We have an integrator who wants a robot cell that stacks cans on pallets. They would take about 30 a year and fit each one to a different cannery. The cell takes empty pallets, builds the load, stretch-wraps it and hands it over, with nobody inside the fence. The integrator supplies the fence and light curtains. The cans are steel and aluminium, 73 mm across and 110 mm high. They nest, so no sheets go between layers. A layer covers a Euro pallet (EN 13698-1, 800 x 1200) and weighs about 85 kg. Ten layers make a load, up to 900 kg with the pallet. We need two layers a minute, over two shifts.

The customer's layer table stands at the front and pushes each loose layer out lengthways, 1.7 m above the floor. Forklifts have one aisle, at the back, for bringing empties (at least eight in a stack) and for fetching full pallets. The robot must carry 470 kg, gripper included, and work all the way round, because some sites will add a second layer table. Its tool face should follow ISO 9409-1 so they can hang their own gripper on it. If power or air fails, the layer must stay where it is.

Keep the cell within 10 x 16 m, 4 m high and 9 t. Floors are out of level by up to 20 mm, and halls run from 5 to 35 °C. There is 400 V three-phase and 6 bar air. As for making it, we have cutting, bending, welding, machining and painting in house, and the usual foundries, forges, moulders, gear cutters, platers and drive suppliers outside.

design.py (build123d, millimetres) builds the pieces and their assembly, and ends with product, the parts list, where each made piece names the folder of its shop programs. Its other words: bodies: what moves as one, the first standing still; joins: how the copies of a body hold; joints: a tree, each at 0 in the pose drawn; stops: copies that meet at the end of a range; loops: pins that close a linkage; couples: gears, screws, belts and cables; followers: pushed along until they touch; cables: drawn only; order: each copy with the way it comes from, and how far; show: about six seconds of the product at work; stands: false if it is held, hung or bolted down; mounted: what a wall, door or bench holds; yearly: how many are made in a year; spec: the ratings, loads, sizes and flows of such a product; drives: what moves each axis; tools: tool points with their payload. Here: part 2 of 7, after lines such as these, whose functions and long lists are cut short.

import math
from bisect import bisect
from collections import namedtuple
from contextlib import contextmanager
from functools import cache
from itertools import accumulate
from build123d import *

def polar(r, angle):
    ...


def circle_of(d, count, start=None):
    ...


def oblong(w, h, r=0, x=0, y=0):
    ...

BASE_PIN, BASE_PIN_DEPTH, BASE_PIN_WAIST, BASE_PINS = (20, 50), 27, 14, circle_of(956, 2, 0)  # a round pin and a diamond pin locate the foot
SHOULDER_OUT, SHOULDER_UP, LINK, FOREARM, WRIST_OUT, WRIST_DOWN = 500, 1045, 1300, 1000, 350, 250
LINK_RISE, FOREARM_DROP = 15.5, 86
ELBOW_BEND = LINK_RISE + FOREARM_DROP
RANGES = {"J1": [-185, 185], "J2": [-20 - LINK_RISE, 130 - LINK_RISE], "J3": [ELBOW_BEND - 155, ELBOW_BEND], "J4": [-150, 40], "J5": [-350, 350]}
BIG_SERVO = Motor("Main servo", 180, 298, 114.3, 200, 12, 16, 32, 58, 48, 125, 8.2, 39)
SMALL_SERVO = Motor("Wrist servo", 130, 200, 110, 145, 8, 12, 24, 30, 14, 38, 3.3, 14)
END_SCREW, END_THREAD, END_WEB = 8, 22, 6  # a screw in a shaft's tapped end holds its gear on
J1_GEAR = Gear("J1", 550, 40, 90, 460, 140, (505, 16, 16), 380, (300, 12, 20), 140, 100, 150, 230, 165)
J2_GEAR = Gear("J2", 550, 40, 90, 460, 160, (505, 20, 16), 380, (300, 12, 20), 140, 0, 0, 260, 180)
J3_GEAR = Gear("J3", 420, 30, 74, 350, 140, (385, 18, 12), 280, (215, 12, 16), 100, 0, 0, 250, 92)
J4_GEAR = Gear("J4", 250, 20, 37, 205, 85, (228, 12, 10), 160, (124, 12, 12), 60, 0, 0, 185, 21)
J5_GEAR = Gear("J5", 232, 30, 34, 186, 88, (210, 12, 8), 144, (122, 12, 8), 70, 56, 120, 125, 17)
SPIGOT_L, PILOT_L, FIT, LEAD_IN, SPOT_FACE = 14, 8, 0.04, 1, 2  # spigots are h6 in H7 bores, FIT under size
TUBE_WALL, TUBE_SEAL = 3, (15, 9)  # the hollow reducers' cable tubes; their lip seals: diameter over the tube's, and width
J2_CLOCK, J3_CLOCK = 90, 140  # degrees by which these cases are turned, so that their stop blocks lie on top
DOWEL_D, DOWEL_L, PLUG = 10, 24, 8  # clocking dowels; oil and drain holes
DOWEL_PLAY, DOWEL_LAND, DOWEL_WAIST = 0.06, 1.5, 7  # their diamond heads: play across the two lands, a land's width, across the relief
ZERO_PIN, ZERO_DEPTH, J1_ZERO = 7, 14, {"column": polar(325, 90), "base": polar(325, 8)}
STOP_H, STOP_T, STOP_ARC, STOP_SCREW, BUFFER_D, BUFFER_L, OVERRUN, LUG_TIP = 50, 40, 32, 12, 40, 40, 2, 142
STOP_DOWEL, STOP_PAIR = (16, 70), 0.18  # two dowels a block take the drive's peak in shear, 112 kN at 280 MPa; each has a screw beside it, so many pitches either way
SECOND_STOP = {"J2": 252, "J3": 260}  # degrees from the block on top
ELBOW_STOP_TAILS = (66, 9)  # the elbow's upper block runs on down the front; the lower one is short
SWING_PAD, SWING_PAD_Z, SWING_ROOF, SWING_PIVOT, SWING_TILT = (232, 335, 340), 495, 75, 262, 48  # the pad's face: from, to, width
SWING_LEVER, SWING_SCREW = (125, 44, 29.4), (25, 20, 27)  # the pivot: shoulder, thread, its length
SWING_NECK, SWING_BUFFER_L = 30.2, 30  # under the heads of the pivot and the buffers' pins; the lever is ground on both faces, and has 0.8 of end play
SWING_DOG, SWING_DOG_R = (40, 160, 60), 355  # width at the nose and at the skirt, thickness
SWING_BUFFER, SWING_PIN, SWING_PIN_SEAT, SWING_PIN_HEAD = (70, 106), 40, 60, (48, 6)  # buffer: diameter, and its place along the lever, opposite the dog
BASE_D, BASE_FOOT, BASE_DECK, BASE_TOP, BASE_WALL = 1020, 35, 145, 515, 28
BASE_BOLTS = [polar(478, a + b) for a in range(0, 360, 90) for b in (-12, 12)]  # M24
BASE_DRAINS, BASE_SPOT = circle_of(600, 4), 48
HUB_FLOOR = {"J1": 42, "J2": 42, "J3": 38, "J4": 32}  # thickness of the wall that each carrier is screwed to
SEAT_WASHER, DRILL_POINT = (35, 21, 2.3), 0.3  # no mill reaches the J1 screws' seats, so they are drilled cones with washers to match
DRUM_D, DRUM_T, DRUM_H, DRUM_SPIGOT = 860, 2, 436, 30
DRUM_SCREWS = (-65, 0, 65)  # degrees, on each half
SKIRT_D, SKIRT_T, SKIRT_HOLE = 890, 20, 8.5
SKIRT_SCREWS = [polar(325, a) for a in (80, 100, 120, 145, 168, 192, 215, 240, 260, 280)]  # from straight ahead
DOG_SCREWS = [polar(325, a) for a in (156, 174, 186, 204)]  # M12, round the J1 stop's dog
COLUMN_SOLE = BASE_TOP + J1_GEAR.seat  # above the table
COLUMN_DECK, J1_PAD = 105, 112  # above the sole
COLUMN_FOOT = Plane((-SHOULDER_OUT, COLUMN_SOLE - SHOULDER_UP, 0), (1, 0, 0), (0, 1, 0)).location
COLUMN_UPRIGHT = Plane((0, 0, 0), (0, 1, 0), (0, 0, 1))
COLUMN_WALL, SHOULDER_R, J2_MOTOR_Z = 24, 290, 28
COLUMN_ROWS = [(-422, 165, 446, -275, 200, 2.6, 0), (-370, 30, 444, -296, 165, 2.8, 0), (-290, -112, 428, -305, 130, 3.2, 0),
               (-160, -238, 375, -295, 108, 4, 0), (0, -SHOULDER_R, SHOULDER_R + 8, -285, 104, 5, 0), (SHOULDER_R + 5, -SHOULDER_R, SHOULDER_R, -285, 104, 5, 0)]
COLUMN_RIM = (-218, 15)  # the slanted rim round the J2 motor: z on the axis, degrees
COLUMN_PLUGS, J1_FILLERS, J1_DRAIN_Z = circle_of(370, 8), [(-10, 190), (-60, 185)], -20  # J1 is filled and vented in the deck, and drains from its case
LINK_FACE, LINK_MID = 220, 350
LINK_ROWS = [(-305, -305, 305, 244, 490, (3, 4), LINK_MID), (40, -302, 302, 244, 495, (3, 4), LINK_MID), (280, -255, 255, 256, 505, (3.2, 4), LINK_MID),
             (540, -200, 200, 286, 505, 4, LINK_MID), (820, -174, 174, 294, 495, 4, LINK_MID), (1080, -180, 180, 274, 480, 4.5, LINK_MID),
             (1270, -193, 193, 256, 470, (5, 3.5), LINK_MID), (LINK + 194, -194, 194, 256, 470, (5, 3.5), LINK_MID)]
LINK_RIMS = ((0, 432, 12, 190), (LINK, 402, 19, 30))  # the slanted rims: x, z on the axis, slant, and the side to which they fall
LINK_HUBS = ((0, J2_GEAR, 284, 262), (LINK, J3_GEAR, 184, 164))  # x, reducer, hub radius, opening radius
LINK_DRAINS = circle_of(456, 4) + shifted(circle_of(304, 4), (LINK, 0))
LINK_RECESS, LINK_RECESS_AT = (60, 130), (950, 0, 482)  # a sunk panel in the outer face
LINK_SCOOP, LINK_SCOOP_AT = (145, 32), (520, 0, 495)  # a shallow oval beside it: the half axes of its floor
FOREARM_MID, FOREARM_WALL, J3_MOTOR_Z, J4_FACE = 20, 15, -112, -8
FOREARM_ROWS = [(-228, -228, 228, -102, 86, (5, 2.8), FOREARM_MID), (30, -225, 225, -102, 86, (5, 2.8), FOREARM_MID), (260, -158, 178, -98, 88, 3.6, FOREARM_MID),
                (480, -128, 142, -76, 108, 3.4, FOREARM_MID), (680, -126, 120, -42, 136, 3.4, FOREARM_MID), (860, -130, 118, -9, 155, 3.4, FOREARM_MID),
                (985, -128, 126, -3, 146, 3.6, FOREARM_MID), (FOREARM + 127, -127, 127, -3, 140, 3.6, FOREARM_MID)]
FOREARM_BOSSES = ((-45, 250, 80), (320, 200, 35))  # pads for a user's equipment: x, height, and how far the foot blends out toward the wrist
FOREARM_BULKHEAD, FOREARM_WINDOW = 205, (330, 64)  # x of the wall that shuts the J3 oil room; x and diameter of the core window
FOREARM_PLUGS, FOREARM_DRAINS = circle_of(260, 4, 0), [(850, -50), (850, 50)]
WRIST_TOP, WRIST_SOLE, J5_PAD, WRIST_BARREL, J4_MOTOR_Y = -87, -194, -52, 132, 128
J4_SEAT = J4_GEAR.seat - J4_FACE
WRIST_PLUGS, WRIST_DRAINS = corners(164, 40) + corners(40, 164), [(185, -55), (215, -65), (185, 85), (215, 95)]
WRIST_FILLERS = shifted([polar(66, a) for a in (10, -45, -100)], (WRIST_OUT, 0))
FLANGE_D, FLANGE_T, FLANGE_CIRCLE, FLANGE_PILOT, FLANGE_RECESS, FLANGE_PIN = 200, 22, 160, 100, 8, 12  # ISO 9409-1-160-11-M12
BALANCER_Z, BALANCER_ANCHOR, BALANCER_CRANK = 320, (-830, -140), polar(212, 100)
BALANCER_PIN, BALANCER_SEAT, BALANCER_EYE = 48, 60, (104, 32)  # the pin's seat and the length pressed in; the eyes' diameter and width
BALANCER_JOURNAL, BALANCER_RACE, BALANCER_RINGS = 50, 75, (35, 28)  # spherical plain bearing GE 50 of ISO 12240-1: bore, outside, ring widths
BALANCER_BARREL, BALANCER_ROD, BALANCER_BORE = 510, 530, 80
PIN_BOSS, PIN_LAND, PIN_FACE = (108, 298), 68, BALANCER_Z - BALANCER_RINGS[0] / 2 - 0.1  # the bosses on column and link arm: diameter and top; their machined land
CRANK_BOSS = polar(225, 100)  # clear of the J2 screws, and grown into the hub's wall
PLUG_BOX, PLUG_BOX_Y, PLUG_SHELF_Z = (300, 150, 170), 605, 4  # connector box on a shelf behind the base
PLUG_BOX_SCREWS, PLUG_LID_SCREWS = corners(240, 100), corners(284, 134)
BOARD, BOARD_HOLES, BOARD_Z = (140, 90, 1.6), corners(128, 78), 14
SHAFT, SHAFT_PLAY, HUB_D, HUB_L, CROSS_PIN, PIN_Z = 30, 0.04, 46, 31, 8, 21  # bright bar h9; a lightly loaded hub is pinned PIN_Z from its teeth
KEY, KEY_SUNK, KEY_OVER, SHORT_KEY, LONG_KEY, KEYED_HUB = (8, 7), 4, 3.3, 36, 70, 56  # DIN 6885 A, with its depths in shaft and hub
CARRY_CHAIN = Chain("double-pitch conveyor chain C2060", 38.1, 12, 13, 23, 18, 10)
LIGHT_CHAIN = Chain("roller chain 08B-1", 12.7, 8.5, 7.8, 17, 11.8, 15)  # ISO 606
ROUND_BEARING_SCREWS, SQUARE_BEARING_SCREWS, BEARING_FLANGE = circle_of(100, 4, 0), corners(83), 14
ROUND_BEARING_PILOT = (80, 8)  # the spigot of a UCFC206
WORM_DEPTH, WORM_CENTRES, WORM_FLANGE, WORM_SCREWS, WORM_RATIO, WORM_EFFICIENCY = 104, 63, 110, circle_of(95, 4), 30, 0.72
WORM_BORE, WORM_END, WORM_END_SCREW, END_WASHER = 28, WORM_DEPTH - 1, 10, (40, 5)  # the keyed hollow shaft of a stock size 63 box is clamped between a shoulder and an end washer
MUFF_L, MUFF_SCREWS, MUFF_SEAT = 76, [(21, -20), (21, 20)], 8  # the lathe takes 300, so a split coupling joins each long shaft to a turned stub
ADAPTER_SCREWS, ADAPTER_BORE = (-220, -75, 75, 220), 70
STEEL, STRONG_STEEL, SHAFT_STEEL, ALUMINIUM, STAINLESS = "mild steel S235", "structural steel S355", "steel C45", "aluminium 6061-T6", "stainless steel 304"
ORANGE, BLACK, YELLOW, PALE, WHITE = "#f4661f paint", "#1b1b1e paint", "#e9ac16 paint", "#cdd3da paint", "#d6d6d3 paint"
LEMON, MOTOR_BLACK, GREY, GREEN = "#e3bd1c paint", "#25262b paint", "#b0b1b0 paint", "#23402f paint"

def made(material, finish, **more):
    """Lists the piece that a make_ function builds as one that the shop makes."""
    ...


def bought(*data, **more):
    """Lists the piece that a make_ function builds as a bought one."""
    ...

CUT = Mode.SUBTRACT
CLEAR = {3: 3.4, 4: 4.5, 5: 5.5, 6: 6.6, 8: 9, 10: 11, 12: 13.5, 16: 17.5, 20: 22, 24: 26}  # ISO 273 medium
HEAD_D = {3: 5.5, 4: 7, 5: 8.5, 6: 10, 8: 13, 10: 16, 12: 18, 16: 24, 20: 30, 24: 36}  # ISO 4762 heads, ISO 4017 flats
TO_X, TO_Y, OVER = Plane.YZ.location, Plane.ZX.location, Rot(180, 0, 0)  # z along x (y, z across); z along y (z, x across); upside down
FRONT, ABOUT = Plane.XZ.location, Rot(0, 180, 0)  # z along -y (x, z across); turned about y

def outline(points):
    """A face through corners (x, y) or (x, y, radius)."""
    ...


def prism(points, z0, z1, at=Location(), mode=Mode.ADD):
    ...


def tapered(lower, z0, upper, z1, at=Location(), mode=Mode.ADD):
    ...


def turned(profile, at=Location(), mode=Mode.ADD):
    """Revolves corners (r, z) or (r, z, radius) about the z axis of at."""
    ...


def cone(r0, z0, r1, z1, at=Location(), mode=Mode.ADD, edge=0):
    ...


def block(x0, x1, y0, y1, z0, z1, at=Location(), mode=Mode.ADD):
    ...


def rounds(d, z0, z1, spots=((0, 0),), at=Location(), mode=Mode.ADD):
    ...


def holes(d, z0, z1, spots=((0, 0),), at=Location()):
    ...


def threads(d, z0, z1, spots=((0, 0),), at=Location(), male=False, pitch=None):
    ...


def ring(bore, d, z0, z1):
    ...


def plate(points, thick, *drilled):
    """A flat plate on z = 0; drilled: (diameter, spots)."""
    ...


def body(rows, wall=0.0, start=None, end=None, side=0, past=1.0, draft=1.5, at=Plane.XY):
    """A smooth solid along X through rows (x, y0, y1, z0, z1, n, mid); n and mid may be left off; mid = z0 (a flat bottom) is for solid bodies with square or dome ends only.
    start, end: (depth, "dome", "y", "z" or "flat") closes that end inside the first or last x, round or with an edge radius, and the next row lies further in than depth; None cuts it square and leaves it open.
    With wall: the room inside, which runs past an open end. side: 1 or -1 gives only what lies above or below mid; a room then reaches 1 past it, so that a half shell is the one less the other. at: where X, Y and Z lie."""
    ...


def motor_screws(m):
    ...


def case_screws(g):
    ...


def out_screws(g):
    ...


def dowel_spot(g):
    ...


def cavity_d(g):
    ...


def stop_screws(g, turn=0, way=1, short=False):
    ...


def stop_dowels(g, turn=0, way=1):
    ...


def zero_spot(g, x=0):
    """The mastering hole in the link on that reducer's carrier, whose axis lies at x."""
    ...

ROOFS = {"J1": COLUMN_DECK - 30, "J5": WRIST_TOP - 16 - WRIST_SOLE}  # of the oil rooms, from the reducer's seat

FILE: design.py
def locating_pin(d, length, waist=0):
    """Half of it is pressed in, and its head has a lead-in; with a waist, the head is relieved along x to a diamond."""
    shank, head, neck = d / 2 + 0.01, (d - DOWEL_PLAY) / 2, length / 2
    with BuildPart() as part:
        turned([(0, 0), (shank - LEAD_IN / 2, 0), (shank, LEAD_IN), (shank, neck), (head, neck), (head, length - 2 * LEAD_IN), (head - LEAD_IN, length), (0, length)])
        if waist:
            half = [(DOWEL_LAND / 2, math.sqrt(head**2 - DOWEL_LAND**2 / 4)), (d, d)]
            for turn in (0, 180):
                prism([(x, -y) for x, y in half] + half[::-1] + [(waist / 2, 0)], neck, length, Rot(0, 0, turn), CUT)
    return part.part


def pin_name(kind, d, length):
    return f"{kind} locating pin, hardened, shank {d} m6, head {d - DOWEL_PLAY:g}, {length} long"


@bought(pin_name("diamond", DOWEL_D, DOWEL_L), "bearing steel", "bright steel")
def make_dowel():
    """Pressed in with its relief (x) toward the joint's axis: the pilot centres the link, and the two lands only clock it, with 0.2 to spare either way along the radius."""
    return locating_pin(DOWEL_D, DOWEL_L, DOWEL_WAIST)


def make_tool_dowel():
    return ring(0, FLANGE_PIN, 0, DOWEL_L)


@bought(pin_name("round", *BASE_PIN), "bearing steel", "bright steel")
def make_base_pin():
    return locating_pin(*BASE_PIN)


@bought(pin_name("diamond", *BASE_PIN), "bearing steel", "bright steel")
def make_base_diamond_pin():
    """Its relief points at the round pin, and leaves 0.3 either way for the distance of the holes."""
    return locating_pin(*BASE_PIN, BASE_PIN_WAIST)


# ---------------------------------------------------------------- Machined seats; z of each frame points out of the face
# Reducer and motor flanges are bedded in flange sealant, and oil plugs in thread sealant

MOTOR_WALLS = {"J2": 28, "J3": 25, "J4": 32}  # bored through from the reducer's side, in line with its seat


def pilot_bore(d, depth, at):
    turned([(0, 0), (d / 2 + LEAD_IN, 0), (d / 2, -LEAD_IN), (d / 2, -depth), (0, -depth)], at, CUT)


def case_seat(g, at):
    pilot_bore(g.spigot, SPIGOT_L, at)
    holes(g.case[2], -2 * g.case[2], 0, case_screws(g), at)


def roof_of(g, at):
    return at * Pos(0, 0, -ROOFS[g.name])


def seal_seat(g, at):
    pilot_bore(g.hollow + TUBE_SEAL[0], TUBE_SEAL[1], roof_of(g, at))


def motor_seat(m, at, depth=6):
    pilot_bore(m.spigot, depth, at)
    holes(m.screw, -1.5 * m.screw, 0, motor_screws(m), at)


def pointed_holes(d, depth, spots, at):
    """Blind holes that end in the drill's 118 degree point."""
    for spot in spots:
        turned([(0, 1), (d / 2, 1), (d / 2, -depth), (0, -depth - DRILL_POINT * d)], at * Pos(*spot), CUT)


def carrier_seat(g, at):
    floor, seat = HUB_FLOOR[g.name], HEAD_D[g.out[2]] + 6
    pilot_bore(g.pilot, PILOT_L + 2, at)
    holes(CLEAR[g.out[2]], -floor, 0, out_screws(g), at)
    if g is J1_GEAR:
        pointed_holes(seat, SPOT_FACE, out_screws(g), at * Pos(0, 0, -floor) * OVER)
    else:
        holes(seat, -floor - 1, SPOT_FACE - floor, out_screws(g), at)
    holes(DOWEL_D, -DOWEL_L / 2 - 2, 0, dowel_spot(g), at)


PIN_BORE, PIN_THREAD = BALANCER_SEAT + 2, 20


def pin_seat(spot):
    at = Pos(*spot, PIN_FACE)
    pilot_bore(BALANCER_PIN, PIN_BORE, at)
    holes(10, -PIN_BORE - PIN_THREAD, -PIN_BORE, at=at)


def pin_boss(spot, middle, root, mode=Mode.ADD):
    d, top = PIN_BOSS
    cone(d / 2 + 1.5, root, d / 2, top, Pos(*middle), mode, 4)
    cone(PIN_LAND / 2 + 1, top, PIN_LAND / 2, PIN_FACE, Pos(*spot), mode)


def hollowed(skin, room):
    add(skin)
    add(room, mode=CUT)


# ---------------------------------------------------------------- Base

BASE_SEAT = Pos(0, 0, BASE_TOP) * Rot(0, 0, -90)
SWING_SEAT = BASE_SEAT * Pos(0, 0, SWING_PAD_Z - BASE_TOP)
SWING_REST = Vector(SWING_BUFFER[1], (SWING_LEVER[1] + SWING_BUFFER[0]) / 2).rotate(Axis.Z, SWING_TILT)
SWING_PINS = [Pos(SWING_PIVOT + SWING_REST.X, way * SWING_REST.Y) for way in (-1, 1)]
DRUM_HOLES = [Rot(0, 0, a) * Pos(0, 0, DRUM_SPIGOT / 2) * TO_X for a in DRUM_SCREWS]


def swing_tower(grow, root=150):
    """From above: the hollow tower that carries the J1 stop."""
    _, front, width = SWING_PAD
    return oblong(front + grow - root, width + 2 * grow, 12, (front + grow + root) / 2)


@cache
def base_skin():
    rim, drum = BASE_D / 2, DRUM_D / 2 - DRUM_T
    with BuildPart() as part:
        turned([(0, 0), (rim, 0), (rim - 1.5, BASE_FOOT + 3, 5), (rim - 22, BASE_FOOT + 5, 8), (drum + 14, BASE_DECK, 6), (drum, BASE_DECK), (drum - 0.6, BASE_DECK + DRUM_SPIGOT, 4),
                (236, BASE_DECK + DRUM_SPIGOT, 20), (214, BASE_TOP - 4, 8), (J1_GEAR.carrier / 2 + 2, BASE_TOP - 4), (J1_GEAR.carrier / 2, BASE_TOP), (0, BASE_TOP)])
        for spot in BASE_BOLTS:
            cone(40, BASE_DECK + 5, 34, BASE_FOOT, Pos(*spot), CUT, 2)
        tapered(oblong(PLUG_BOX[0] + 14, 200, 12, 0, PLUG_BOX_Y - 15), PLUG_SHELF_Z, oblong(PLUG_BOX[0] + 11, 197, 12, 0, PLUG_BOX_Y - 15), BASE_FOOT - 10)
        tapered(swing_tower(13), BASE_DECK + 20 - SWING_PAD_Z, swing_tower(4), -5, SWING_SEAT)
        tapered(swing_tower(1, SWING_PAD[0] - 1), -5, swing_tower(0, SWING_PAD[0]), 0, SWING_SEAT)
    return part.part


@cache
def base_room():
    under, roof = BASE_DECK + DRUM_SPIGOT - BASE_WALL, BASE_TOP - HUB_FLOOR["J1"]
    with BuildPart() as part:
        turned([(0, -40), (438, -40), (440, 0), (444, BASE_FOOT + 10), (398, under, 15), (236 - BASE_WALL, under, 30), (216 - BASE_WALL, roof, 12),
                (J1_GEAR.pilot / 2 - 3, roof), (J1_GEAR.pilot / 2 - 3, BASE_TOP + 3), (J1_GEAR.pilot / 2 - 6, BASE_TOP + 40), (0, BASE_TOP + 40)])
        holes(112, 0, under, BASE_BOLTS)
        for a in range(45, 360, 90):
            prism([(-105, 58, 14), (105, 58, 14), (115, 120, 14), (-115, 120, 14)], 380, 490, Rot(0, 0, a) * TO_X)
        prism(oblong(96, 66, 20, 0, 89), -490, -380, FRONT)  # cable way
        tapered(swing_tower(13 - BASE_WALL, 120), under - 10 - SWING_PAD_Z, swing_tower(6 - BASE_WALL, 120), -SWING_ROOF, SWING_SEAT)
    return part.part


@made("cast iron", ORANGE)
def make_base():
    skin, room = base_skin(), base_room()
    with BuildPart() as part:
        hollowed(skin, room)
        carrier_seat(J1_GEAR, BASE_SEAT)
        holes(CLEAR[24], 0, BASE_FOOT, BASE_BOLTS)
        holes(PLUG, BASE_DECK, BASE_DECK + DRUM_SPIGOT, BASE_DRAINS)
        pointed_holes(BASE_PIN[0], BASE_PIN_DEPTH, BASE_PINS, OVER)
        holes(SWING_SCREW[1], -SWING_SCREW[2] - 1, 0, [(SWING_PIVOT, 0)], SWING_SEAT)
        for at in SWING_PINS:
            pilot_bore(SWING_PIN, SWING_PIN_SEAT, SWING_SEAT * at)
        holes(ZERO_PIN, -ZERO_DEPTH, 0, [J1_ZERO["base"]], SWING_SEAT)
        holes(BASE_SPOT, BASE_FOOT - SPOT_FACE, BASE_FOOT + 1, BASE_BOLTS)
        holes(6, BASE_FOOT - 24, BASE_FOOT - 10, PLUG_BOX_SCREWS, Pos(0, PLUG_BOX_Y))
        for half in (0, 180):
            for at in DRUM_HOLES:
                holes(6, DRUM_D / 2 - 16, DRUM_D / 2, at=Rot(0, 0, half) * Pos(0, 0, BASE_DECK) * at)
    return part.part


SEAT_WASHER_CONE = DRILL_POINT * (SEAT_WASHER[0] - CLEAR[J1_GEAR.out[2]])


@made("alloy steel 42CrMo4", "blackened steel")
def make_seat_washer():
    """z = 0 is the face under the screw's head."""
    d, bore, land = SEAT_WASHER
    with BuildPart() as part:
        turned([(bore / 2, 0), (d / 2, 0), (d / 2, -land), (CLEAR[J1_GEAR.out[2]] / 2, -land - SEAT_WASHER_CONE), (bore / 2, -land - SEAT_WASHER_CONE)])
    return part.part


DRUM_ARC = 179.6


@made("steel DC01", "#222226 paint")
def make_drum_half():
    with BuildPart() as part:
        with BuildSketch(Plane.XZ.rotated((0, 0, -DRUM_ARC / 2))):
            with Locations(((DRUM_D - DRUM_T) / 2, DRUM_H / 2)):
                Rectangle(DRUM_T, DRUM_H)
        revolve(axis=Axis.Z, revolution_arc=DRUM_ARC)
        for at in DRUM_HOLES:
            holes(7, DRUM_D / 2 - 5, DRUM_D / 2 + 1, at=at)
    return part.part


@made(STRONG_STEEL, ORANGE)
def make_column_skirt():
    with BuildPart() as part:
        rounds(SKIRT_D, 0, SKIRT_T)
        holes(J1_GEAR.flange + 2, 0, SKIRT_T)
        holes(8, 0, SKIRT_T, SKIRT_SCREWS)
        holes(12, 0, SKIRT_T, DOG_SCREWS)
        holes(CLEAR[10], 0, SKIRT_T, [J1_ZERO["column"]])
    return part.part


@made(STRONG_STEEL, ORANGE)
def make_swing_dog():
    (nose, root, thick), height = SWING_DOG, COLUMN_SOLE - SKIRT_T - SWING_PAD_Z - 5
    half = [(root / 2, 0), (root / 2, -20), (nose / 2, 35 - height, 10), (nose / 2, -height, 5)]
    return plate(half + [(-x, *rest) for x, *rest in half[::-1]], thick)


@made(STRONG_STEEL, "zinc steel")
def make_swing_lever():
    length, width, thick = SWING_LEVER
    half = [(-28, -28, 27), (20, -28, 20), (45, -width / 2, 20), (length + width / 2, -width / 2, width / 2 - 1)]
    return plate(half + [(x, -y, r) for x, y, r in half[::-1]], thick, (SWING_SCREW[0], [(0, 0)]))


@bought("shoulder screw ISO 7379 25 x 30, M20, 12.9", "steel", "blackened steel", threads=threads(SWING_SCREW[1], 0, -SWING_SCREW[2], male=True))
def make_shoulder_screw():
    (d, thread, length), top = SWING_SCREW, SWING_NECK
    with BuildPart() as part:
        turned([(0, -length), (thread / 2, -length), (thread / 2, 0), (d / 2 - FIT, 0), (d / 2 - FIT, top), (18, top), (18, top + 16), (0, top + 16)])
        prism(circle_of(13.8, 6), top + 8, top + 16, mode=CUT)
    return part.part


SWING_PIN_R = (SWING_PIN + 0.05) / 2
SWING_PIN_PROFILE = [(SWING_PIN_R - 1, -SWING_PIN_SEAT), (SWING_PIN_R, 2 - SWING_PIN_SEAT), (SWING_PIN_R, SWING_NECK), (SWING_PIN_HEAD[0] / 2, SWING_NECK),
                     (SWING_PIN_HEAD[0] / 2, SWING_NECK + SWING_PIN_HEAD[1])]


@made("alloy steel 42CrMo4", "blackened steel")
def make_swing_pin():
    """Pressed to the floor of its bore. The drive's peak puts 87 kN on it, which bends it by 350 MPa."""
    with BuildPart() as part:
        turned([(0, -SWING_PIN_SEAT), *SWING_PIN_PROFILE, (0, SWING_PIN_PROFILE[-1][1])])
    return part.part


@bought("polyurethane buffer sleeve 40 x 70 x 30", "polyurethane", "#eee6dc plastic", 95)
def make_swing_buffer():
    return ring(2 * SWING_PIN_R, SWING_BUFFER[0], 0, SWING_BUFFER_L)


# ---------------------------------------------------------------- Column

J1_CASE_SEAT = COLUMN_FOOT * OVER
J1_MOTOR_SEAT = COLUMN_FOOT * Pos(-J1_GEAR.offset, 0, J1_PAD)
J2_CASE_SEAT = Pos(0, 0, LINK_FACE - J2_GEAR.seat)
J2_MOTOR_SEAT = Pos(0, 0, J2_MOTOR_Z) * OVER
COLUMN_RIM_FACE = Pos(0, 0, COLUMN_RIM[0]) * Rot(COLUMN_RIM[1], 0, 0)
COLUMN_RIM_T, COLUMN_FOOT_R, HORN_Z = 24, 345, (202, 258)
HORN = [(-668, -424, 5), (-345, -424, 5), (-390, -340, 60), (-850, -62, 40), (-908, -140, 40)]  # the counterbalance's bracket
HORN_RIB, HORN_RIB_X = [(-345, 105), (-345, 210), (-205, 210), (-205, 200)], (-655, -625)  # takes the twist of the pull


def pad(side, z0, z1, at, mode=Mode.ADD):
    """A drafted square pad whose face lies at z1."""
    grow = abs(z1 - z0) / 8
    tapered(oblong(side + grow, side + grow, 14), z0, oblong(side, side, 12), z1, at, mode)


@cache
def column_skin():
    with BuildPart() as part:
        add(body(COLUMN_ROWS, end=(SHOULDER_R, "z"), at=COLUMN_UPRIGHT))
        cone(274, 0, 267, -320)
        block(-500, 500, -500, 500, -200, 0, COLUMN_RIM_FACE, CUT)
        cone(279, 10, 276, J2_CASE_SEAT.position.Z)
        turned([(0, 0), (COLUMN_FOOT_R, 0), (COLUMN_FOOT_R, COLUMN_RIM_T, 5), (314, COLUMN_RIM_T), (292, COLUMN_RIM_T + 3, 12), (268, COLUMN_DECK - 8, 20), (0, COLUMN_DECK)], COLUMN_FOOT)
        prism([(-96, 0), (-93, -93, 12), (93, -93, 12), (96, 0), (93, 93, 12), (-93, 93, 12)], -30, 0, J1_MOTOR_SEAT)
        prism(HORN, *HORN_Z)
        prism(HORN_RIB, *HORN_RIB_X, TO_X)
        pin_boss(BALANCER_ANCHOR, BALANCER_ANCHOR, HORN_Z[1] - 1)
    return part.part


@cache
def column_room():
    wall_z, deck = J2_CASE_SEAT.position.Z - (J2_GEAR.length - J2_GEAR.seat) - 4, ROOFS["J1"]
    with BuildPart() as part:
        add(body(COLUMN_ROWS[1:-1], COLUMN_WALL, past=0, at=COLUMN_UPRIGHT))
        cone(300, -10, 285, COLUMN_DECK + 4, COLUMN_FOOT, CUT)
        holes(2 * SHOULDER_R - 24, -400, 200)
        block(-500, 500, -500, 500, -200, COLUMN_WALL, COLUMN_RIM_FACE, CUT)
        cone(261, -340, 250, J2_MOTOR_Z + 4, edge=12)
        rounds(110, -215, -20, [polar(280, a) for a in (202.5, 247.5)])  # core windows
        for a in range(0, 360, 45):
            prism([(135, J2_MOTOR_Z + 6), (270, J2_MOTOR_Z + 6), (270, -140), (245, -140), (135, J2_MOTOR_Z - 6)], -8, 8, Rot(0, 0, a) * FRONT, CUT)
        cone(134, J2_MOTOR_Z + 5, 130, J2_MOTOR_Z, mode=CUT)
        rounds(BIG_SERVO.spigot - 6, 0, wall_z)
        turned([(0, wall_z), (cavity_d(J2_GEAR) / 2, wall_z, 3), (cavity_d(J2_GEAR) / 2, 135), (cavity_d(J2_GEAR) / 2 - 3, 175), (0, 175)])
    with BuildPart() as foot:
        turned([(0, -50), (cavity_d(J1_GEAR) / 2, -50), (cavity_d(J1_GEAR) / 2, deck, 15), (0, deck)], COLUMN_FOOT)
        rounds(J1_GEAR.hollow + 6, 0, J1_PAD + 30, at=COLUMN_FOOT)
        rounds(BIG_SERVO.spigot - 6, -60, 30, at=J1_MOTOR_SEAT)
    return [part.part, foot.part]


@made("ductile iron", ORANGE)
def make_column():
    skin, room = column_skin(), column_room()
    with BuildPart() as part:
        hollowed(skin, room)
        case_seat(J1_GEAR, J1_CASE_SEAT)
        case_seat(J2_GEAR, J2_CASE_SEAT)
        motor_seat(BIG_SERVO, J1_MOTOR_SEAT)
        motor_seat(BIG_SERVO, J2_MOTOR_SEAT, MOTOR_WALLS["J2"])
        seal_seat(J1_GEAR, J1_CASE_SEAT)
        holes(SKIRT_HOLE, 0, 30, SKIRT_SCREWS, COLUMN_FOOT)
        holes(CLEAR[12], 0, 30, DOG_SCREWS, COLUMN_FOOT)
        holes(PLUG, J2_MOTOR_Z, 60, COLUMN_PLUGS)
        holes(PLUG, ROOFS["J1"] - 1, COLUMN_DECK, J1_FILLERS, COLUMN_FOOT)
        holes(ZERO_PIN, 0, 30, [J1_ZERO["column"]], COLUMN_FOOT)
        pin_seat(BALANCER_ANCHOR)
    return part.part


# ---------------------------------------------------------------- Link arm

LINK_SEATS = [Pos(x, 0, LINK_FACE) * OVER for x, *_ in LINK_HUBS]
ROD_SLOT = (68, 196)  # degrees round the shoulder hub
# Where the ends of each hub's two stop blocks lie, in degrees on the link arm, when their buffers meet its lug.
LUG_BETWEEN = {"J2": (J2_CLOCK + STOP_ARC - LINK_RISE - RANGES["J2"][0] + OVERRUN, J2_CLOCK + SECOND_STOP["J2"] - STOP_ARC - LINK_RISE - RANGES["J2"][1] - OVERRUN),
               "J3": (J3_CLOCK + STOP_ARC - ELBOW_BEND + RANGES["J3"][1] + OVERRUN, J3_CLOCK + SECOND_STOP["J3"] - STOP_ARC - ELBOW_BEND + RANGES["J3"][0] - OVERRUN)}


def stop_lug(g, grow, inside=8):
    """The lug's outline, grown for its draft."""
    inner, outer, (first, second) = g.flange / 2 + inside - grow, g.flange / 2 + STOP_H - 8 + grow, LUG_BETWEEN[g.name]
    sides = ((inner, 1, first), (outer, 1, first), (outer, -1, second), (inner, -1, second))
    return [(*tuple(Vector(r, way * (BUFFER_L - grow)).rotate(Axis.Z, a))[:2], 6) for r, way, a in sides]


@cache
def link_arm_skin():
    with BuildPart() as part:
        add(body(LINK_ROWS, start=(305, "z"), end=(194, "z")))
        for x, g, hub, _ in LINK_HUBS:
            turned([(0, LINK_FACE), (g.carrier / 2, LINK_FACE), (g.carrier / 2 + 2, LINK_FACE + 4), (hub, LINK_FACE + 4, 5), (hub + 2.5, LINK_MID - 10), (0, LINK_MID - 10)], Pos(x, 0))
            tapered(stop_lug(g, 0), LUG_TIP, stop_lug(g, 4), BALANCER_Z - 25, Pos(x, 0))
        tapered(stop_lug(J2_GEAR, 5, -15), LINK_FACE + 2, stop_lug(J2_GEAR, 7, -15), BALANCER_Z - 20)
        tapered(oblong(*LINK_RECESS, 8), 0, oblong(LINK_RECESS[0] + 12, LINK_RECESS[1] + 12, 14), 20, Pos(*LINK_RECESS_AT), CUT)
        for grow, z in ((0, 0), (40, 16)):
            with BuildSketch(Plane(LINK_SCOOP_AT).offset(z)):
                Ellipse(LINK_SCOOP[0] + grow, LINK_SCOOP[1] + grow)
        loft(ruled=True, mode=CUT)
        for x, z, slant, side in LINK_RIMS:
            block(-450, 450, -400, 400, 0, 250, Pos(x, 0, z) * Rot(0, 0, side) * Rot(0, slant, 0), CUT)
    return part.part


@cache
def link_arm_room():
    with BuildPart() as part:
        add(body([(110, -218, 218, 276, 412, 4, LINK_MID), (330, -216, 216, 286, 462, (3.4, 4), LINK_MID), (540, -176, 176, 310, 481, 4, LINK_MID),
                  (820, -150, 150, 318, 471, 4, LINK_MID), (1060, -148, 148, 302, 432, 4, LINK_MID), (1240, -135, 135, 280, 380, 4, LINK_MID)]))
        for x, g, _, opening in LINK_HUBS:
            cone(opening + 8, 540, opening - 2, LINK_FACE + HUB_FLOOR[g.name], Pos(x, 0), edge=6)
            turned([(0, LINK_FACE - 40), (g.pilot / 2 - 6, LINK_FACE - 40), (g.pilot / 2 - 3, LINK_FACE - 3), (g.pilot / 2 - 3, LINK_MID), (0, LINK_MID)], Pos(x, 0))
        revolve(Rot(0, 0, ROD_SLOT[0]) * FRONT * outline([(200, BALANCER_Z - 28), (330, BALANCER_Z - 28), (332, LINK_MID), (331.8, LINK_MID + 6), (200, LINK_MID + 6)]), Axis.Z, ROD_SLOT[1] - ROD_SLOT[0])
        pin_boss(BALANCER_CRANK, CRANK_BOSS, LINK_FACE, CUT)
    return part.part


@made("ductile iron", ORANGE)
def make_link_arm():
    skin, room = link_arm_skin(), link_arm_room()
    with BuildPart() as part:
        hollowed(skin, room)
        for (x, g, *_), at in zip(LINK_HUBS, LINK_SEATS):
            carrier_seat(g, at)
            holes(ZERO_PIN, LINK_FACE, LINK_FACE + 45, zero_spot(g, x))
        holes(PLUG, LINK_FACE, LINK_FACE + 45, LINK_DRAINS)
        pin_seat(BALANCER_CRANK)
    return part.part


# ---------------------------------------------------------------- Forearm

J3_CASE_SEAT = Pos(0, 0, LINK_FACE - J3_GEAR.seat)
J3_MOTOR_SEAT = Pos(0, 0, J3_MOTOR_Z) * Rot(0, 0, FOREARM_DROP) * OVER
J4_CARRIER_SEAT = Pos(FOREARM, 0, J4_FACE) * OVER

CLAMP_POSTS = ((260, 114, 110), (480, 45, 122), (770, -10, 160))  # pads for the conduit clamps: x, y, face
CLAMP_TURNS = (0, -10, -10)


@cache
def forearm_skin():
    with BuildPart() as part:
        add(body(FOREARM_ROWS, start=(228, "z"), end=(127, "z")))
        cone(212.5, FOREARM_MID + 10, 210, J3_CASE_SEAT.position.Z)
        pad(BIG_SERVO.side + 8, -50, 0, J3_MOTOR_SEAT)
        cone(J4_GEAR.carrier / 2 + 6, -24, J4_GEAR.carrier / 2, 0, J4_CARRIER_SEAT)
        for x, height, blend in FOREARM_BOSSES:
            for shift, y, wide in ((blend, height - 75, 42 + blend), (0, height, 24)):
                with BuildSketch(Plane((x + shift, y, FOREARM_MID), (1, 0, 0), (0, 1, 0))):
                    Ellipse(wide, 52)
            loft(ruled=True)
        for x, y, z in CLAMP_POSTS:
            cone(20, z - 45, 16, z, Pos(x, y))
    return part.part


@cache
def forearm_room():
    floor = J4_FACE + HUB_FLOOR["J4"]
    with BuildPart() as part:
        add(body(FOREARM_ROWS[:-1], FOREARM_WALL, start=(228, "z"), past=0))
        cone(108, -20, 102, floor, Pos(FOREARM, 0), CUT)
        block(FOREARM_BULKHEAD, FOREARM_BULKHEAD + 12, -250, 250, -120, 120, mode=CUT)
        rounds(FOREARM_WINDOW[1], 100, 200, [(FOREARM_WINDOW[0], FOREARM_MID)], FRONT)
        turned([(0, FOREARM_MID + 5), (cavity_d(J3_GEAR) / 2, FOREARM_MID + 5), (cavity_d(J3_GEAR) / 2, 150), (cavity_d(J3_GEAR) / 2 - 3, 190), (0, 190)])
        cone(78, floor, 84, 190, Pos(FOREARM, 0))
        for d, at in ((BIG_SERVO.spigot, J3_MOTOR_SEAT), (J4_GEAR.pilot, J4_CARRIER_SEAT)):
            turned([(0, -60), (d / 2 - 3, -60), (d / 2 - 3, 3), (d / 2 - 6, 40), (0, 40)], at)
    return list(part.part.solids())


def boss_frames():
    return [Plane((x, height, FOREARM_MID), (0, 0, 1), (0, 1, 0)).location for x, height, _ in FOREARM_BOSSES]


BOSS_HOLES = [(-32, 0), (32, 0)]


@made("ductile iron", ORANGE)
def make_forearm():
    skin, room = forearm_skin(), forearm_room()
    with BuildPart() as part:
        hollowed(skin, room)
        case_seat(J3_GEAR, J3_CASE_SEAT)
        motor_seat(BIG_SERVO, J3_MOTOR_SEAT, MOTOR_WALLS["J3"] + 4)
        carrier_seat(J4_GEAR, J4_CARRIER_SEAT)
        holes(PLUG, -110, 0, FOREARM_PLUGS)
        holes(PLUG, -40, 170, FOREARM_DRAINS)
        holes(ZERO_PIN, -20, 40, zero_spot(J4_GEAR, FOREARM))
        for at in boss_frames():
            holes(10, -18, 0, BOSS_HOLES, at)
        for x, y, z in CLAMP_POSTS:
            holes(8, z - 16, z, [(x, y)])
    return part.part


# ---------------------------------------------------------------- Wrist

J4_CASE_SEAT = Pos(0, J4_SEAT, 0) * FRONT
J4_MOTOR_SEAT = Pos(0, J4_MOTOR_Y, 0) * TO_Y
J5_CASE_SEAT = Pos(WRIST_OUT, 0, WRIST_SOLE) * OVER
J5_MOTOR_SEAT = Pos(WRIST_OUT, J5_GEAR.offset, J5_PAD)
WRIST_PARTING = WRIST_TOP - 13


def wrist_plan(inset, right):
    """The tub from above, drawn in by inset; right: its side under the J5 motor."""
    front, left = WRIST_OUT + 122 - inset, inset - 122
    return [(60 + inset, J4_SEAT + 6 + inset, 4), (150 + inset, J4_SEAT + 6 + inset, 10), (150 + inset, left + 30, 30), (265, left, 80), (front, left, 85),
            (front, 60, 100), (front - 45, right, 30), (260, right, 50), (60 + inset, J4_MOTOR_Y - 6 - inset, 4)]


@cache
def wrist_housing_skin():
    r, left, right = WRIST_BARREL, J4_SEAT + 3, J4_MOTOR_Y - 3
    with BuildPart() as barrel:
        prism([(-r - 2, WRIST_PARTING), (14 - r, -r - 2, 20), (r - 14, -r - 2, 20), (r + 2, WRIST_PARTING), (r - 2, r, r - 2), (2 - r, r, r - 2)], -J4_MOTOR_Y, -J4_SEAT, FRONT)
        prism([(left, WRIST_PARTING), (left + 1, -r - 5), (right - 1, -r - 5), (right, WRIST_PARTING), (right - 5, r + 5), (left + 5, r + 5)], -2 * r, 2 * r, TO_X, Mode.INTERSECT)
    with BuildPart() as part:
        tapered(wrist_plan(0, 202), WRIST_PARTING, wrist_plan(2, 200), WRIST_TOP)
        tapered(wrist_plan(0, 202), WRIST_PARTING, wrist_plan(3, 135), WRIST_SOLE)
        prism([(0, -125), (190, WRIST_SOLE - 1), (0, WRIST_SOLE - 1)], -250, 150, FRONT, CUT)
        add(barrel.part)
        cone(J4_GEAR.flange / 2 + 1, -12, J4_GEAR.flange / 2, 0, J4_CASE_SEAT)
        pad(SMALL_SERVO.side + 4, -12, 0, J4_MOTOR_SEAT)
        pad(SMALL_SERVO.side + 4, WRIST_TOP - J5_PAD - 5, 0, J5_MOTOR_SEAT)
    return part.part


def wrist_rooms(right):
    """The dry pocket and the J5 oil room from above; right: their side under the J5 motor."""
    return ([(100, 70, 8), (169, 70, 12), (169, -72, 12), (231, -88, 12), (231, right - 8, 12), (100, 108, 8)],
            [(246, -98, 20), (WRIST_OUT + 105, -104, 70), (WRIST_OUT + 105, 56, 60), (WRIST_OUT + 66, right, 15), (246, right - 4, 15)])


@cache
def wrist_housing_room():
    with BuildPart() as part:
        turned([(0, 40), (cavity_d(J5_GEAR) / 2 - 3, 40), (cavity_d(J5_GEAR) / 2, 3), (cavity_d(J5_GEAR) / 2, -40), (0, -40)], J5_CASE_SEAT)
        tapered(wrist_rooms(135)[1], WRIST_SOLE + 26, wrist_rooms(182)[1], WRIST_TOP - 16)
        cone(J5_GEAR.hollow / 2 + 3, WRIST_TOP - 30, J5_GEAR.hollow / 2, WRIST_TOP + 30, Pos(WRIST_OUT, 0))
        turned([(0, -55), (SMALL_SERVO.spigot / 2 - 3, -55), (SMALL_SERVO.spigot / 2 - 3, 3), (SMALL_SERVO.spigot / 2 - 6, 35), (0, 35)], J5_MOTOR_SEAT)
    with BuildPart() as pocket:
        tapered(wrist_rooms(120)[0], WRIST_SOLE - 4, wrist_rooms(178)[0], WRIST_TOP - 18)
    with BuildPart() as barrel:
        rounds(cavity_d(J4_GEAR), J4_GEAR.seat - J4_GEAR.length - 3, 30, at=J4_CASE_SEAT)
        rounds(SMALL_SERVO.spigot - 6, -40, 30, at=J4_MOTOR_SEAT)
    return [part.part, pocket.part, barrel.part]


@made("ductile iron", ORANGE)
def make_wrist_housing():
    skin, room = wrist_housing_skin(), wrist_housing_room()
    with BuildPart() as part:
        hollowed(skin, room)
        case_seat(J4_GEAR, J4_CASE_SEAT)
        case_seat(J5_GEAR, J5_CASE_SEAT)
        motor_seat(SMALL_SERVO, J4_MOTOR_SEAT, MOTOR_WALLS["J4"])
        seal_seat(J5_GEAR, J5_CASE_SEAT)
        motor_seat(SMALL_SERVO, J5_MOTOR_SEAT)
        holes(PLUG, WRIST_TOP - 25, WRIST_TOP, WRIST_DRAINS + WRIST_FILLERS)
        holes(PLUG, -J4_MOTOR_Y, -J4_SEAT - 20, WRIST_PLUGS, FRONT)
    return part.part


FLANGE_PIN_AT, *FLANGE_SCREWS = circle_of(FLANGE_CIRCLE, 12, 0)
FLANGE_SUNK, FLANGE_NECK = (15, 11), (190, 6)  # the neck clears the heads of the reducer's screws


@made(SHAFT_STEEL, "blackened steel")
def make_tool_flange():
    """z = 0 is the tool's face."""
    g, neck, step = J5_GEAR, FLANGE_NECK[0] / 2, FLANGE_T - FLANGE_NECK[1]
    with BuildPart() as part:
        turned([(g.hollow / 2, 0), (FLANGE_D / 2 - 1, 0), (FLANGE_D / 2, 1), (FLANGE_D / 2, step), (neck, step), (neck, FLANGE_T), (g.hollow / 2, FLANGE_T)])
        pilot_bore(g.pilot, PILOT_L + 1, Pos(0, 0, FLANGE_T))
        pilot_bore(FLANGE_PILOT, FLANGE_RECESS, OVER)
        holes(CLEAR[g.out[2]], 0, FLANGE_T, out_screws(g))
        holes(*FLANGE_SUNK, 0, out_screws(g))
        for d, spots in ((12, FLANGE_SCREWS), (FLANGE_PIN, [FLANGE_PIN_AT]), (DOWEL_D, dowel_spot(g)), (ZERO_PIN, zero_spot(g))):
            holes(d, 0, FLANGE_T, spots)
    return part.part


RING_STUB, RING_COLLAR = (ADAPTER_BORE - FIT) / 2, (FLANGE_PILOT - FIT) / 2
RING_PROFILE = [(RING_STUB - LEAD_IN, -12), (RING_STUB, LEAD_IN - 12), (RING_STUB, 0), (RING_COLLAR, 0), (RING_COLLAR, FLANGE_RECESS - 0.2 - LEAD_IN), (RING_COLLAR - LEAD_IN, FLANGE_RECESS - 0.2)]


@made(ALUMINIUM, "anodised aluminium")
def make_centring_ring():
    """The head's spigot: it lies captive between adapter plate and flange.."""
    bore = J5_GEAR.hollow / 2
    with BuildPart() as part:
        turned([(bore, RING_PROFILE[0][1]), *RING_PROFILE, (bore, RING_PROFILE[-1][1])])
    return part.part


# ---------------------------------------------------------------- Counterbalance, stops and clamps

BALANCER = "hydropneumatic counterbalance cylinder 80/40 x 320 with two nitrogen accumulators, 160 bar"


@bought(BALANCER, "steel", MOTOR_BLACK, 78000)
def make_balancer_barrel():
    """Along x from its eye."""
    r, half = BALANCER_EYE[0] / 2, BALANCER_EYE[1] / 2
    with BuildPart() as part:
        turned([(0, 62), (58, 62, 6), (58, BALANCER_BARREL - 110), (66, BALANCER_BARREL - 110), (66, BALANCER_BARREL, 8), (0, BALANCER_BARREL)], TO_X)
        prism([(-r, -r, r - 1), (66, -r), (66, r), (-r, r, r - 1)], -half, half)
        for y in (-118, 118):
            turned([(0, 50), (14, 50), (14, 66), (88, 66, 72), (88, 290, 66), (20, 290), (20, 420), (0, 420)], Pos(0, y, 64) * TO_X)
        prism(oblong(56, 290, 14, 432), 20, 90)  # oil manifold
        holes(BALANCER_BORE, 78, BALANCER_BARREL - 50, at=TO_X)
        holes(40.1, 78, BALANCER_BARREL, at=TO_X)
        holes(BALANCER_RACE, -30, 30)
    return part.part


@bought(BALANCER, "steel", "chrome", 9000)
def make_balancer_rod():
    """Along -x from its eye."""
    with BuildPart() as part:
        rounds(BALANCER_EYE[0], -BALANCER_EYE[1] / 2, BALANCER_EYE[1] / 2)
        turned([(0, -BALANCER_ROD), (20, -BALANCER_ROD), (20, -48), (15, -42), (0, -42)], TO_X)
        rounds(BALANCER_BORE - 0.1, -BALANCER_ROD - 15, 15 - BALANCER_ROD, at=TO_X)
        holes(BALANCER_RACE, -30, 30)
    return part.part


@bought("spherical plain bearing GE 50 UK-2RS, 50 x 75 x 35, PTFE-lined and sealed, 440 kN", "bearing steel", "bright steel", 540)
def make_balancer_bearing():
    """It bears 33 MPa, and tilts as far as the two castings are out of line. Both rings are drawn as one."""
    inner, outer = BALANCER_RINGS
    with BuildPart() as part:
        rounds(BALANCER_RACE + 0.03, -outer / 2, outer / 2)
        rounds(BALANCER_JOURNAL + 7, -inner / 2, inner / 2)
        holes(BALANCER_JOURNAL, -inner, inner)
    return part.part


PIN_PRESS, PIN_RUN, PIN_NECK, PIN_HEAD = BALANCER_PIN + 0.05, BALANCER_JOURNAL - 0.06, 2 * (BALANCER_Z - PIN_FACE), (58, 8)
PIN_SUNK = (18, 22)  # a screw through the pin keeps it from working out of its seat
PIN_PROFILE = [(PIN_PRESS / 2 - 1, -BALANCER_SEAT), (PIN_PRESS / 2, 2 - BALANCER_SEAT), (PIN_PRESS / 2, -1), (PIN_RUN / 2, 3), (PIN_RUN / 2, PIN_NECK), (PIN_HEAD[0] / 2, PIN_NECK), (PIN_HEAD[0] / 2, PIN_NECK + PIN_HEAD[1])]


@made("alloy steel 42CrMo4", "blackened steel")
def make_balancer_pin():
    """Seat and journal meet in a shallow ramp; the pull bends it by 98 MPa there."""
    with BuildPart() as part:
        turned([(0, -BALANCER_SEAT), *PIN_PROFILE, (0, PIN_NECK + PIN_HEAD[1])])
        holes(CLEAR[10], -BALANCER_SEAT, PIN_NECK)
        holes(*PIN_SUNK, PIN_NECK + PIN_HEAD[1])
    return part.part


def stop_block(g, tail=STOP_ARC, short=False, way=1):
    """An arc on the rim of a reducer's flange, with a buffer on its end face. It lies flush with the reducer's seat, turned over if way is -1."""
    r, level = g.flange / 2, Pos(0, 0, g.seat + (STOP_T - g.flange_t) * (way < 0))
    with BuildPart() as part:
        with BuildSketch():
            Circle(r + STOP_H)
            Circle(r, mode=CUT)
            Polygon((0, 0), polar(3 * r, -STOP_ARC), polar(3 * r, tail), align=None, mode=Mode.INTERSECT)
            fillet(vertices().sort_by_distance((*polar(r + STOP_H, tail), 0))[0], 10 if short else 35)
        extrude(amount=STOP_T)
        for d, frames in ((CLEAR[STOP_SCREW], stop_screws(g, short=short)), (STOP_DOWEL[0], stop_dowels(g))):
            for at in frames:
                holes(d, r - 2, r + STOP_H + 1, at=level * at)
        holes(8, -16, 0, at=buffer_seat(g))
    return part.part


def buffer_seat(g):
    return Rot(0, 0, -STOP_ARC) * Pos((g.flange + STOP_H) / 2, 0, STOP_T / 2) * FRONT


@made(STRONG_STEEL, ORANGE)
def make_shoulder_stop():
    return stop_block(J2_GEAR)


@made(STRONG_STEEL, ORANGE)
def make_elbow_stop():
    return stop_block(J3_GEAR, ELBOW_STOP_TAILS[0], way=-1)


@made(STRONG_STEEL, ORANGE)
def make_lower_elbow_stop():
    return stop_block(J3_GEAR, ELBOW_STOP_TAILS[1], True)


@bought("hardened dowel pin ISO 8734 16 x 70", "bearing steel", "bright steel")
def make_stop_dowel():
    d, length = STOP_DOWEL
    with BuildPart() as part:
        rounds(d + 0.02, -length, 0)
        chamfer(part.edges().filter_by(GeomType.CIRCLE), LEAD_IN)
    return part.part


@bought("polyurethane buffer 40 x 40 with M8 stud", "polyurethane", "#eee6dc plastic", 70, threads=threads(8, 0, -12, male=True))
def make_buffer():
    with BuildPart() as part:
        turned([(0, -12), (4, -12), (4, 0), (BUFFER_D / 2, 0), (BUFFER_D / 2 - 1, BUFFER_L, 8), (0, BUFFER_L)])
    return part.part


@bought("conduit holder 46 on an M8 post", "PA6", "black plastic", 160, threads=threads(8, 0, -12, male=True))
def make_conduit_holder():
    with BuildPart() as part:
        turned([(0, -12), (4, -12), (4, 0), (11, 0), (11, 125), (0, 125)])
        block(-30, 0, -11, 11, 95, 125)
        rounds(66, 95, 125, [(-55, 0)])
        holes(46, 95, 125, [(-55, 0)])
    return part.part


@bought("conduit clamp 26 with M8 stud", "steel", "zinc steel", threads=threads(8, 0, -12, male=True))
def make_conduit_clamp():
    with BuildPart() as part:
        turned([(0, -12), (4, -12), (4, 0), (9, 0), (9, 16), (0, 16)])
        rounds(36, -10, 10, [(0, 30)], TO_X)
        holes(26, -10, 10, [(0, 30)], TO_X)
    return part.part


# ---------------------------------------------------------------- Connector box and resolver board

ENCLOSURE = "die-cast enclosure 300 x 150 x 170, IP65, with keyed motor and data sockets"  # its lid gasket and the rubber cable entry in its window are left out


@bought(ENCLOSURE, "aluminium", BLACK, 3200, threads=threads(3, BOARD_Z, BOARD_Z - 9, BOARD_HOLES) + threads(5, PLUG_BOX[2], PLUG_BOX[2] - 14, PLUG_LID_SCREWS))
def make_connector_box():
    w, d, h = PLUG_BOX
    with BuildPart() as part:
        prism(oblong(w, d, 8), 0, h)
        prism(oblong(w - 8, d - 8, 4), 4, h, mode=CUT)
        rounds(14, h - 25, h, PLUG_LID_SCREWS)
        rounds(7, 4, BOARD_Z, BOARD_HOLES)
        prism(oblong(120, 45, 6, -50, 100), -d / 2 - 28, -d / 2, FRONT)  # motor socket, size 24 B
        prism(oblong(108, 33, 3, -50, 100), -d / 2 - 28, -d / 2 - 8, FRONT, CUT)
        rounds(30, -d / 2 - 24, -d / 2, [(80, 100)], FRONT)  # data socket, M23
        holes(22, -d / 2 - 24, -d / 2 - 8, [(80, 100)], FRONT)
        prism(oblong(110, 56, 20, 0, 64), d / 2 - 5, d / 2, FRONT, CUT)
        holes(CLEAR[6], 0, 4, PLUG_BOX_SCREWS)
        holes(3, BOARD_Z - 9, BOARD_Z, BOARD_HOLES)
        holes(5, h - 14, h, PLUG_LID_SCREWS)
    return part.part


@made("aluminium 5052-H32", BLACK)
def make_connector_lid():
    return plate(oblong(*PLUG_BOX[:2], 8), 3, (CLEAR[5], PLUG_LID_SCREWS))


@made("FR4", "green plastic")
def make_resolver_board():
    return plate(oblong(*BOARD[:2]), BOARD[2], (3.2, BOARD_HOLES))


# ---------------------------------------------------------------- Chains, sprockets and bearings


def pitch_r(c):
    return c.pitch / 2 / math.sin(math.pi / c.teeth)


def teeth(c, at=Location()):
    """A sprocket's teeth about z = 0, and the shoulder on which the chain's plates ride."""
    rounds(2 * pitch_r(c) + 0.7 * c.roller, 0.5 - c.inner / 2, c.inner / 2 - 0.5, at=at)
    holes(0.72 * c.pitch, -c.inner / 2, c.inner / 2, circle_of(2 * pitch_r(c) + 0.72 * c.pitch - c.roller, c.teeth), at)
    rounds(2 * pitch_r(c) - c.height, 0, c.outer / 2, at=at)


def sprocket(c):
    with BuildPart() as part:
        teeth(c)
        rounds(HUB_D, 0, HUB_L)
        holes(SHAFT + SHAFT_PLAY, -c.inner, HUB_L)
        holes(CROSS_PIN, -HUB_D, HUB_D, [(0, PIN_Z)], TO_X)
    return part.part


def keyed_bore(d, z0, z1):
    holes(d + SHAFT_PLAY, z0, z1)
    block(0, d / 2 + KEY_OVER, -KEY[0] / 2, KEY[0] / 2, z0, z1, mode=CUT)


def hub_screws(z):
    """Frames of a keyed hub's two set screws, over the key and beside it, and the radius at which each tip bears."""
    return [(Pos(0, 0, z) * Rot(0, 0, turn) * TO_X, SHAFT / 2 + over) for turn, over in ((0, KEY[1] - KEY_SUNK), (-90, 0))]


def hub_threads(z):
    return [thread for at, tip in hub_screws(z) for thread in threads(8, KEYED_HUB / 2, tip - 1, at=at)]


def keyed_hub(z0, z1, screws_z):
    rounds(KEYED_HUB, 0, z1)
    keyed_bore(SHAFT, z0, z1)
    for at, _ in hub_screws(screws_z):
        holes(8, 0, KEYED_HUB, at=at)


def keyseat(end, way, key):
    """From and to: under a hub that ends there, and as far again beyond it, where the key is laid in."""
    return sorted((end - way * key, end + way * (key + 1)))


def wrap_radii(c, wheels, snubs, snub_r):
    return [-(snub_r or pitch_r(c)) if wheel in snubs else pitch_r(c) for wheel in wheels]


def chain_runs(c, wheels, snubs=(), snub_r=0):
    """The straight runs (start, end, way) of a chain round equal sprockets, listed anticlockwise; the snubs among them lie outside the loop, and may have a radius of their own."""
    radii, runs = wrap_radii(c, wheels, snubs, snub_r), []
    for a, b, ra, rb in zip(map(Vector, wheels), map(Vector, wheels[1:] + wheels[:1]), radii, radii[1:] + radii[:1]):
        way = (b - a).normalized().rotate(Axis.Z, math.degrees(math.asin((ra - rb) / (b - a).length)))
        out = way.rotate(Axis.Z, -90)
        runs.append((a + out * ra, b + out * rb, way))
    return runs


def chain_pitches(c, wheels, snubs=(), snub_r=0):
    runs, radii = chain_runs(c, wheels, snubs, snub_r), wrap_radii(c, wheels, snubs, snub_r)
    return sum((b - a).length / c.pitch + way.get_angle(before) * c.teeth / 360 * abs(r) / pitch_r(c) for (a, b, way), (*_, before), r in zip(runs, runs[-1:] + runs, radii))


def chain_loop(c, wheels, snubs=(), snub_r=0, passed=()):
    """A closed chain. The plates are drawn as two bands, and rollers in mesh are left out."""
    runs = chain_runs(c, wheels, snubs, snub_r)
    rollers = [a + way * k * CARRY_CHAIN.pitch for a, b, way in runs for k in range(int((b - a).length / CARRY_CHAIN.pitch) + 1)]
    with BuildPart() as part:
        with BuildSketch(Plane.XY.offset(c.inner / 2), Plane.XY.offset(-c.outer / 2)):
            for edge, mode in ((c.height / 2, Mode.ADD), (-c.height / 2, CUT)):
                sides = [(a + way.rotate(Axis.Z, -90) * edge, b + way.rotate(Axis.Z, -90) * edge, way) for a, b, way in runs]
                with BuildLine():
                    for (a, b, way), (following, *_) in zip(sides, sides[1:] + sides[:1]):
                        Line(a, b)
                        TangentArc(b, following, tangent=way)
                make_face(mode=mode)
        extrude(amount=(c.outer - c.inner) / 2)
        rounds(c.roller, -c.inner / 2, c.inner / 2, [(p.X, p.Y) for p in rollers if all((p - Vector(w)).length > pitch_r(c) + c.roller for w in [*wheels, *passed])])
    return part.part


@bought("sprocket C2060, 10 teeth, bore 30, drilled for a pin", "steel", "blackened steel")
def make_carry_sprocket():
    return sprocket(CARRY_CHAIN)


@bought("sprocket C2060, 10 teeth, bore 30 with keyway, tapped for two set screws", "steel", "blackened steel", threads=hub_threads(PIN_Z))
def make_keyed_sprocket():
    with BuildPart() as part:
        teeth(CARRY_CHAIN)
        keyed_hub(-CARRY_CHAIN.inner, HUB_L, PIN_Z)
    return part.part


def parallel_key(length):
    """Along z from 0, on x = 0."""
    with BuildPart() as part:
        with BuildSketch(Plane.YZ), Locations((0, length / 2)):
            SlotOverall(length, KEY[0], rotation=90)
        extrude(amount=KEY[1])
    return part.part


@bought(f"parallel key DIN 6885 A 8 x 7 x {SHORT_KEY}", "steel", "bright steel")
def make_short_key():
    return parallel_key(SHORT_KEY)


@bought(f"parallel key DIN 6885 A 8 x 7 x {LONG_KEY}", "steel", "bright steel")
def make_long_key():
    return parallel_key(LONG_KEY)


@bought("sprocket 08B-1, 15 teeth, bore 30, drilled for a pin", "steel", "blackened steel")
def make_light_sprocket():
    return sprocket(LIGHT_CHAIN)


@bought("spring pin ISO 8752 8 x 45", "spring steel", "blackened steel")
def make_spring_pin():
    return ring(0, CROSS_PIN, -22.5, 22.5)


@bought("split rigid coupling 30 x 56 x 76 with keyway 8, 450 N m", "steel", "blackened steel", threads=threads(6, 0.8, 16, [(-y, z) for y, z in MUFF_SCREWS], TO_X))
def make_coupling_shell():
    with BuildPart() as part:
        rounds(KEYED_HUB, -MUFF_L / 2, MUFF_L / 2)
        keyed_bore(SHAFT - SHAFT_PLAY, -MUFF_L, MUFF_L)
        block(-KEYED_HUB, 0.8, -KEYED_HUB, KEYED_HUB, -MUFF_L, MUFF_L, mode=CUT)
        holes(6, 0, KEYED_HUB, [(-y, z) for y, z in MUFF_SCREWS], TO_X)
        holes(CLEAR[6], 0, KEYED_HUB, MUFF_SCREWS, TO_X)
        holes(11, MUFF_SEAT, KEYED_HUB, MUFF_SCREWS, TO_X)
    return part.part


def end_keyseat(end, way, key):
    """From and to: open at the shaft's end, which points that way."""
    return sorted((end - way * key, end + way * KEY[0]))


WORM_KEYSEAT, STUB_KEYSEAT = (15, 15 + LONG_KEY), end_keyseat(0, -1, SHORT_KEY)


def shaft_bar(z0, z1, pins=(), keyseats=(), worm=False):
    """With worm, a stepped and keyed end for a worm gearbox stands on z1."""
    with BuildPart() as part:
        rounds(SHAFT, z0, z1)
        if worm:
            turned([(0, 0), (WORM_BORE / 2, 0), (WORM_BORE / 2, WORM_END - LEAD_IN), (WORM_BORE / 2 - LEAD_IN, WORM_END), (0, WORM_END)], Pos(0, 0, z1))
            holes(WORM_END_SCREW, z1 + WORM_END - END_THREAD, z1 + WORM_END)
        if pins:
            holes(CROSS_PIN, -SHAFT, SHAFT, [(0, z) for z in pins], TO_X)
        for d, (low, high) in [(SHAFT, seat) for seat in keyseats] + [(WORM_BORE, [z1 + z for z in WORM_KEYSEAT])] * worm:
            with BuildSketch(Plane.YZ.offset(d / 2)), Locations((0, (low + high) / 2)):
                SlotOverall(high - low, KEY[0], rotation=90)
            extrude(amount=-KEY_SUNK, mode=CUT)
    return part.part


def bearing_hub(screws):
    cone(41, BEARING_FLANGE, 38, 31)
    holes(44, -ROUND_BEARING_PILOT[1], 31)
    holes(52.1, 8, 26)
    holes(12, 0, BEARING_FLANGE, screws)


INSERT_SCREWS = [Pos(0, 0, 35.5) * Rot(0, 0, turn) * TO_X for turn in (0, 120)]
INSERT_THREADS = [thread for at in INSERT_SCREWS for thread in threads(6, 20, SHAFT / 2 - 1, at=at)]


def bearing_insert():
    with BuildPart() as part:
        turned([(0, 2), (20, 2), (20, 8.2), (26, 8.2), (26, 25.8), (20, 25.8), (20, 40), (0, 40)])
        holes(SHAFT + SHAFT_PLAY / 2, 0, 40)
        for at in INSERT_SCREWS:
            holes(6, 0, 21, at=at)
    return part.part


@bought("flanged bearing unit UCFC206, shaft 30", "cast iron", GREEN, 1300)
def make_round_bearing():
    with BuildPart() as part:
        rounds(125, 0, BEARING_FLANGE)
        rounds(ROUND_BEARING_PILOT[0] - FIT, -ROUND_BEARING_PILOT[1], 0)
        bearing_hub(ROUND_BEARING_SCREWS)
    return part.part


@bought("flanged bearing unit UCFC206, shaft 30", "bearing steel", "bright steel", 250, threads=INSERT_THREADS)
def make_round_bearing_insert():
    return bearing_insert()


@bought("flanged bearing unit UCF206, shaft 30", "cast iron", GREEN, 1100)
def make_square_bearing():
    with BuildPart() as part:
        prism(oblong(108, 108, 12), 0, BEARING_FLANGE)
        bearing_hub(SQUARE_BEARING_SCREWS)
    return part.part


@bought("flanged bearing unit UCF206, shaft 30", "bearing steel", "bright steel", 250, threads=INSERT_THREADS)
def make_square_bearing_insert():
    return bearing_insert()


# ---------------------------------------------------------------- Worm gearbox, its two motors, and the air cylinder

WORM_BOX = "worm gearbox size 63, 30:1, hollow shaft 28 with keyway 8"
WORM_INPUT = Pos(WORM_FLANGE, WORM_CENTRES, WORM_DEPTH / 2) * TO_X  # the motor's flange
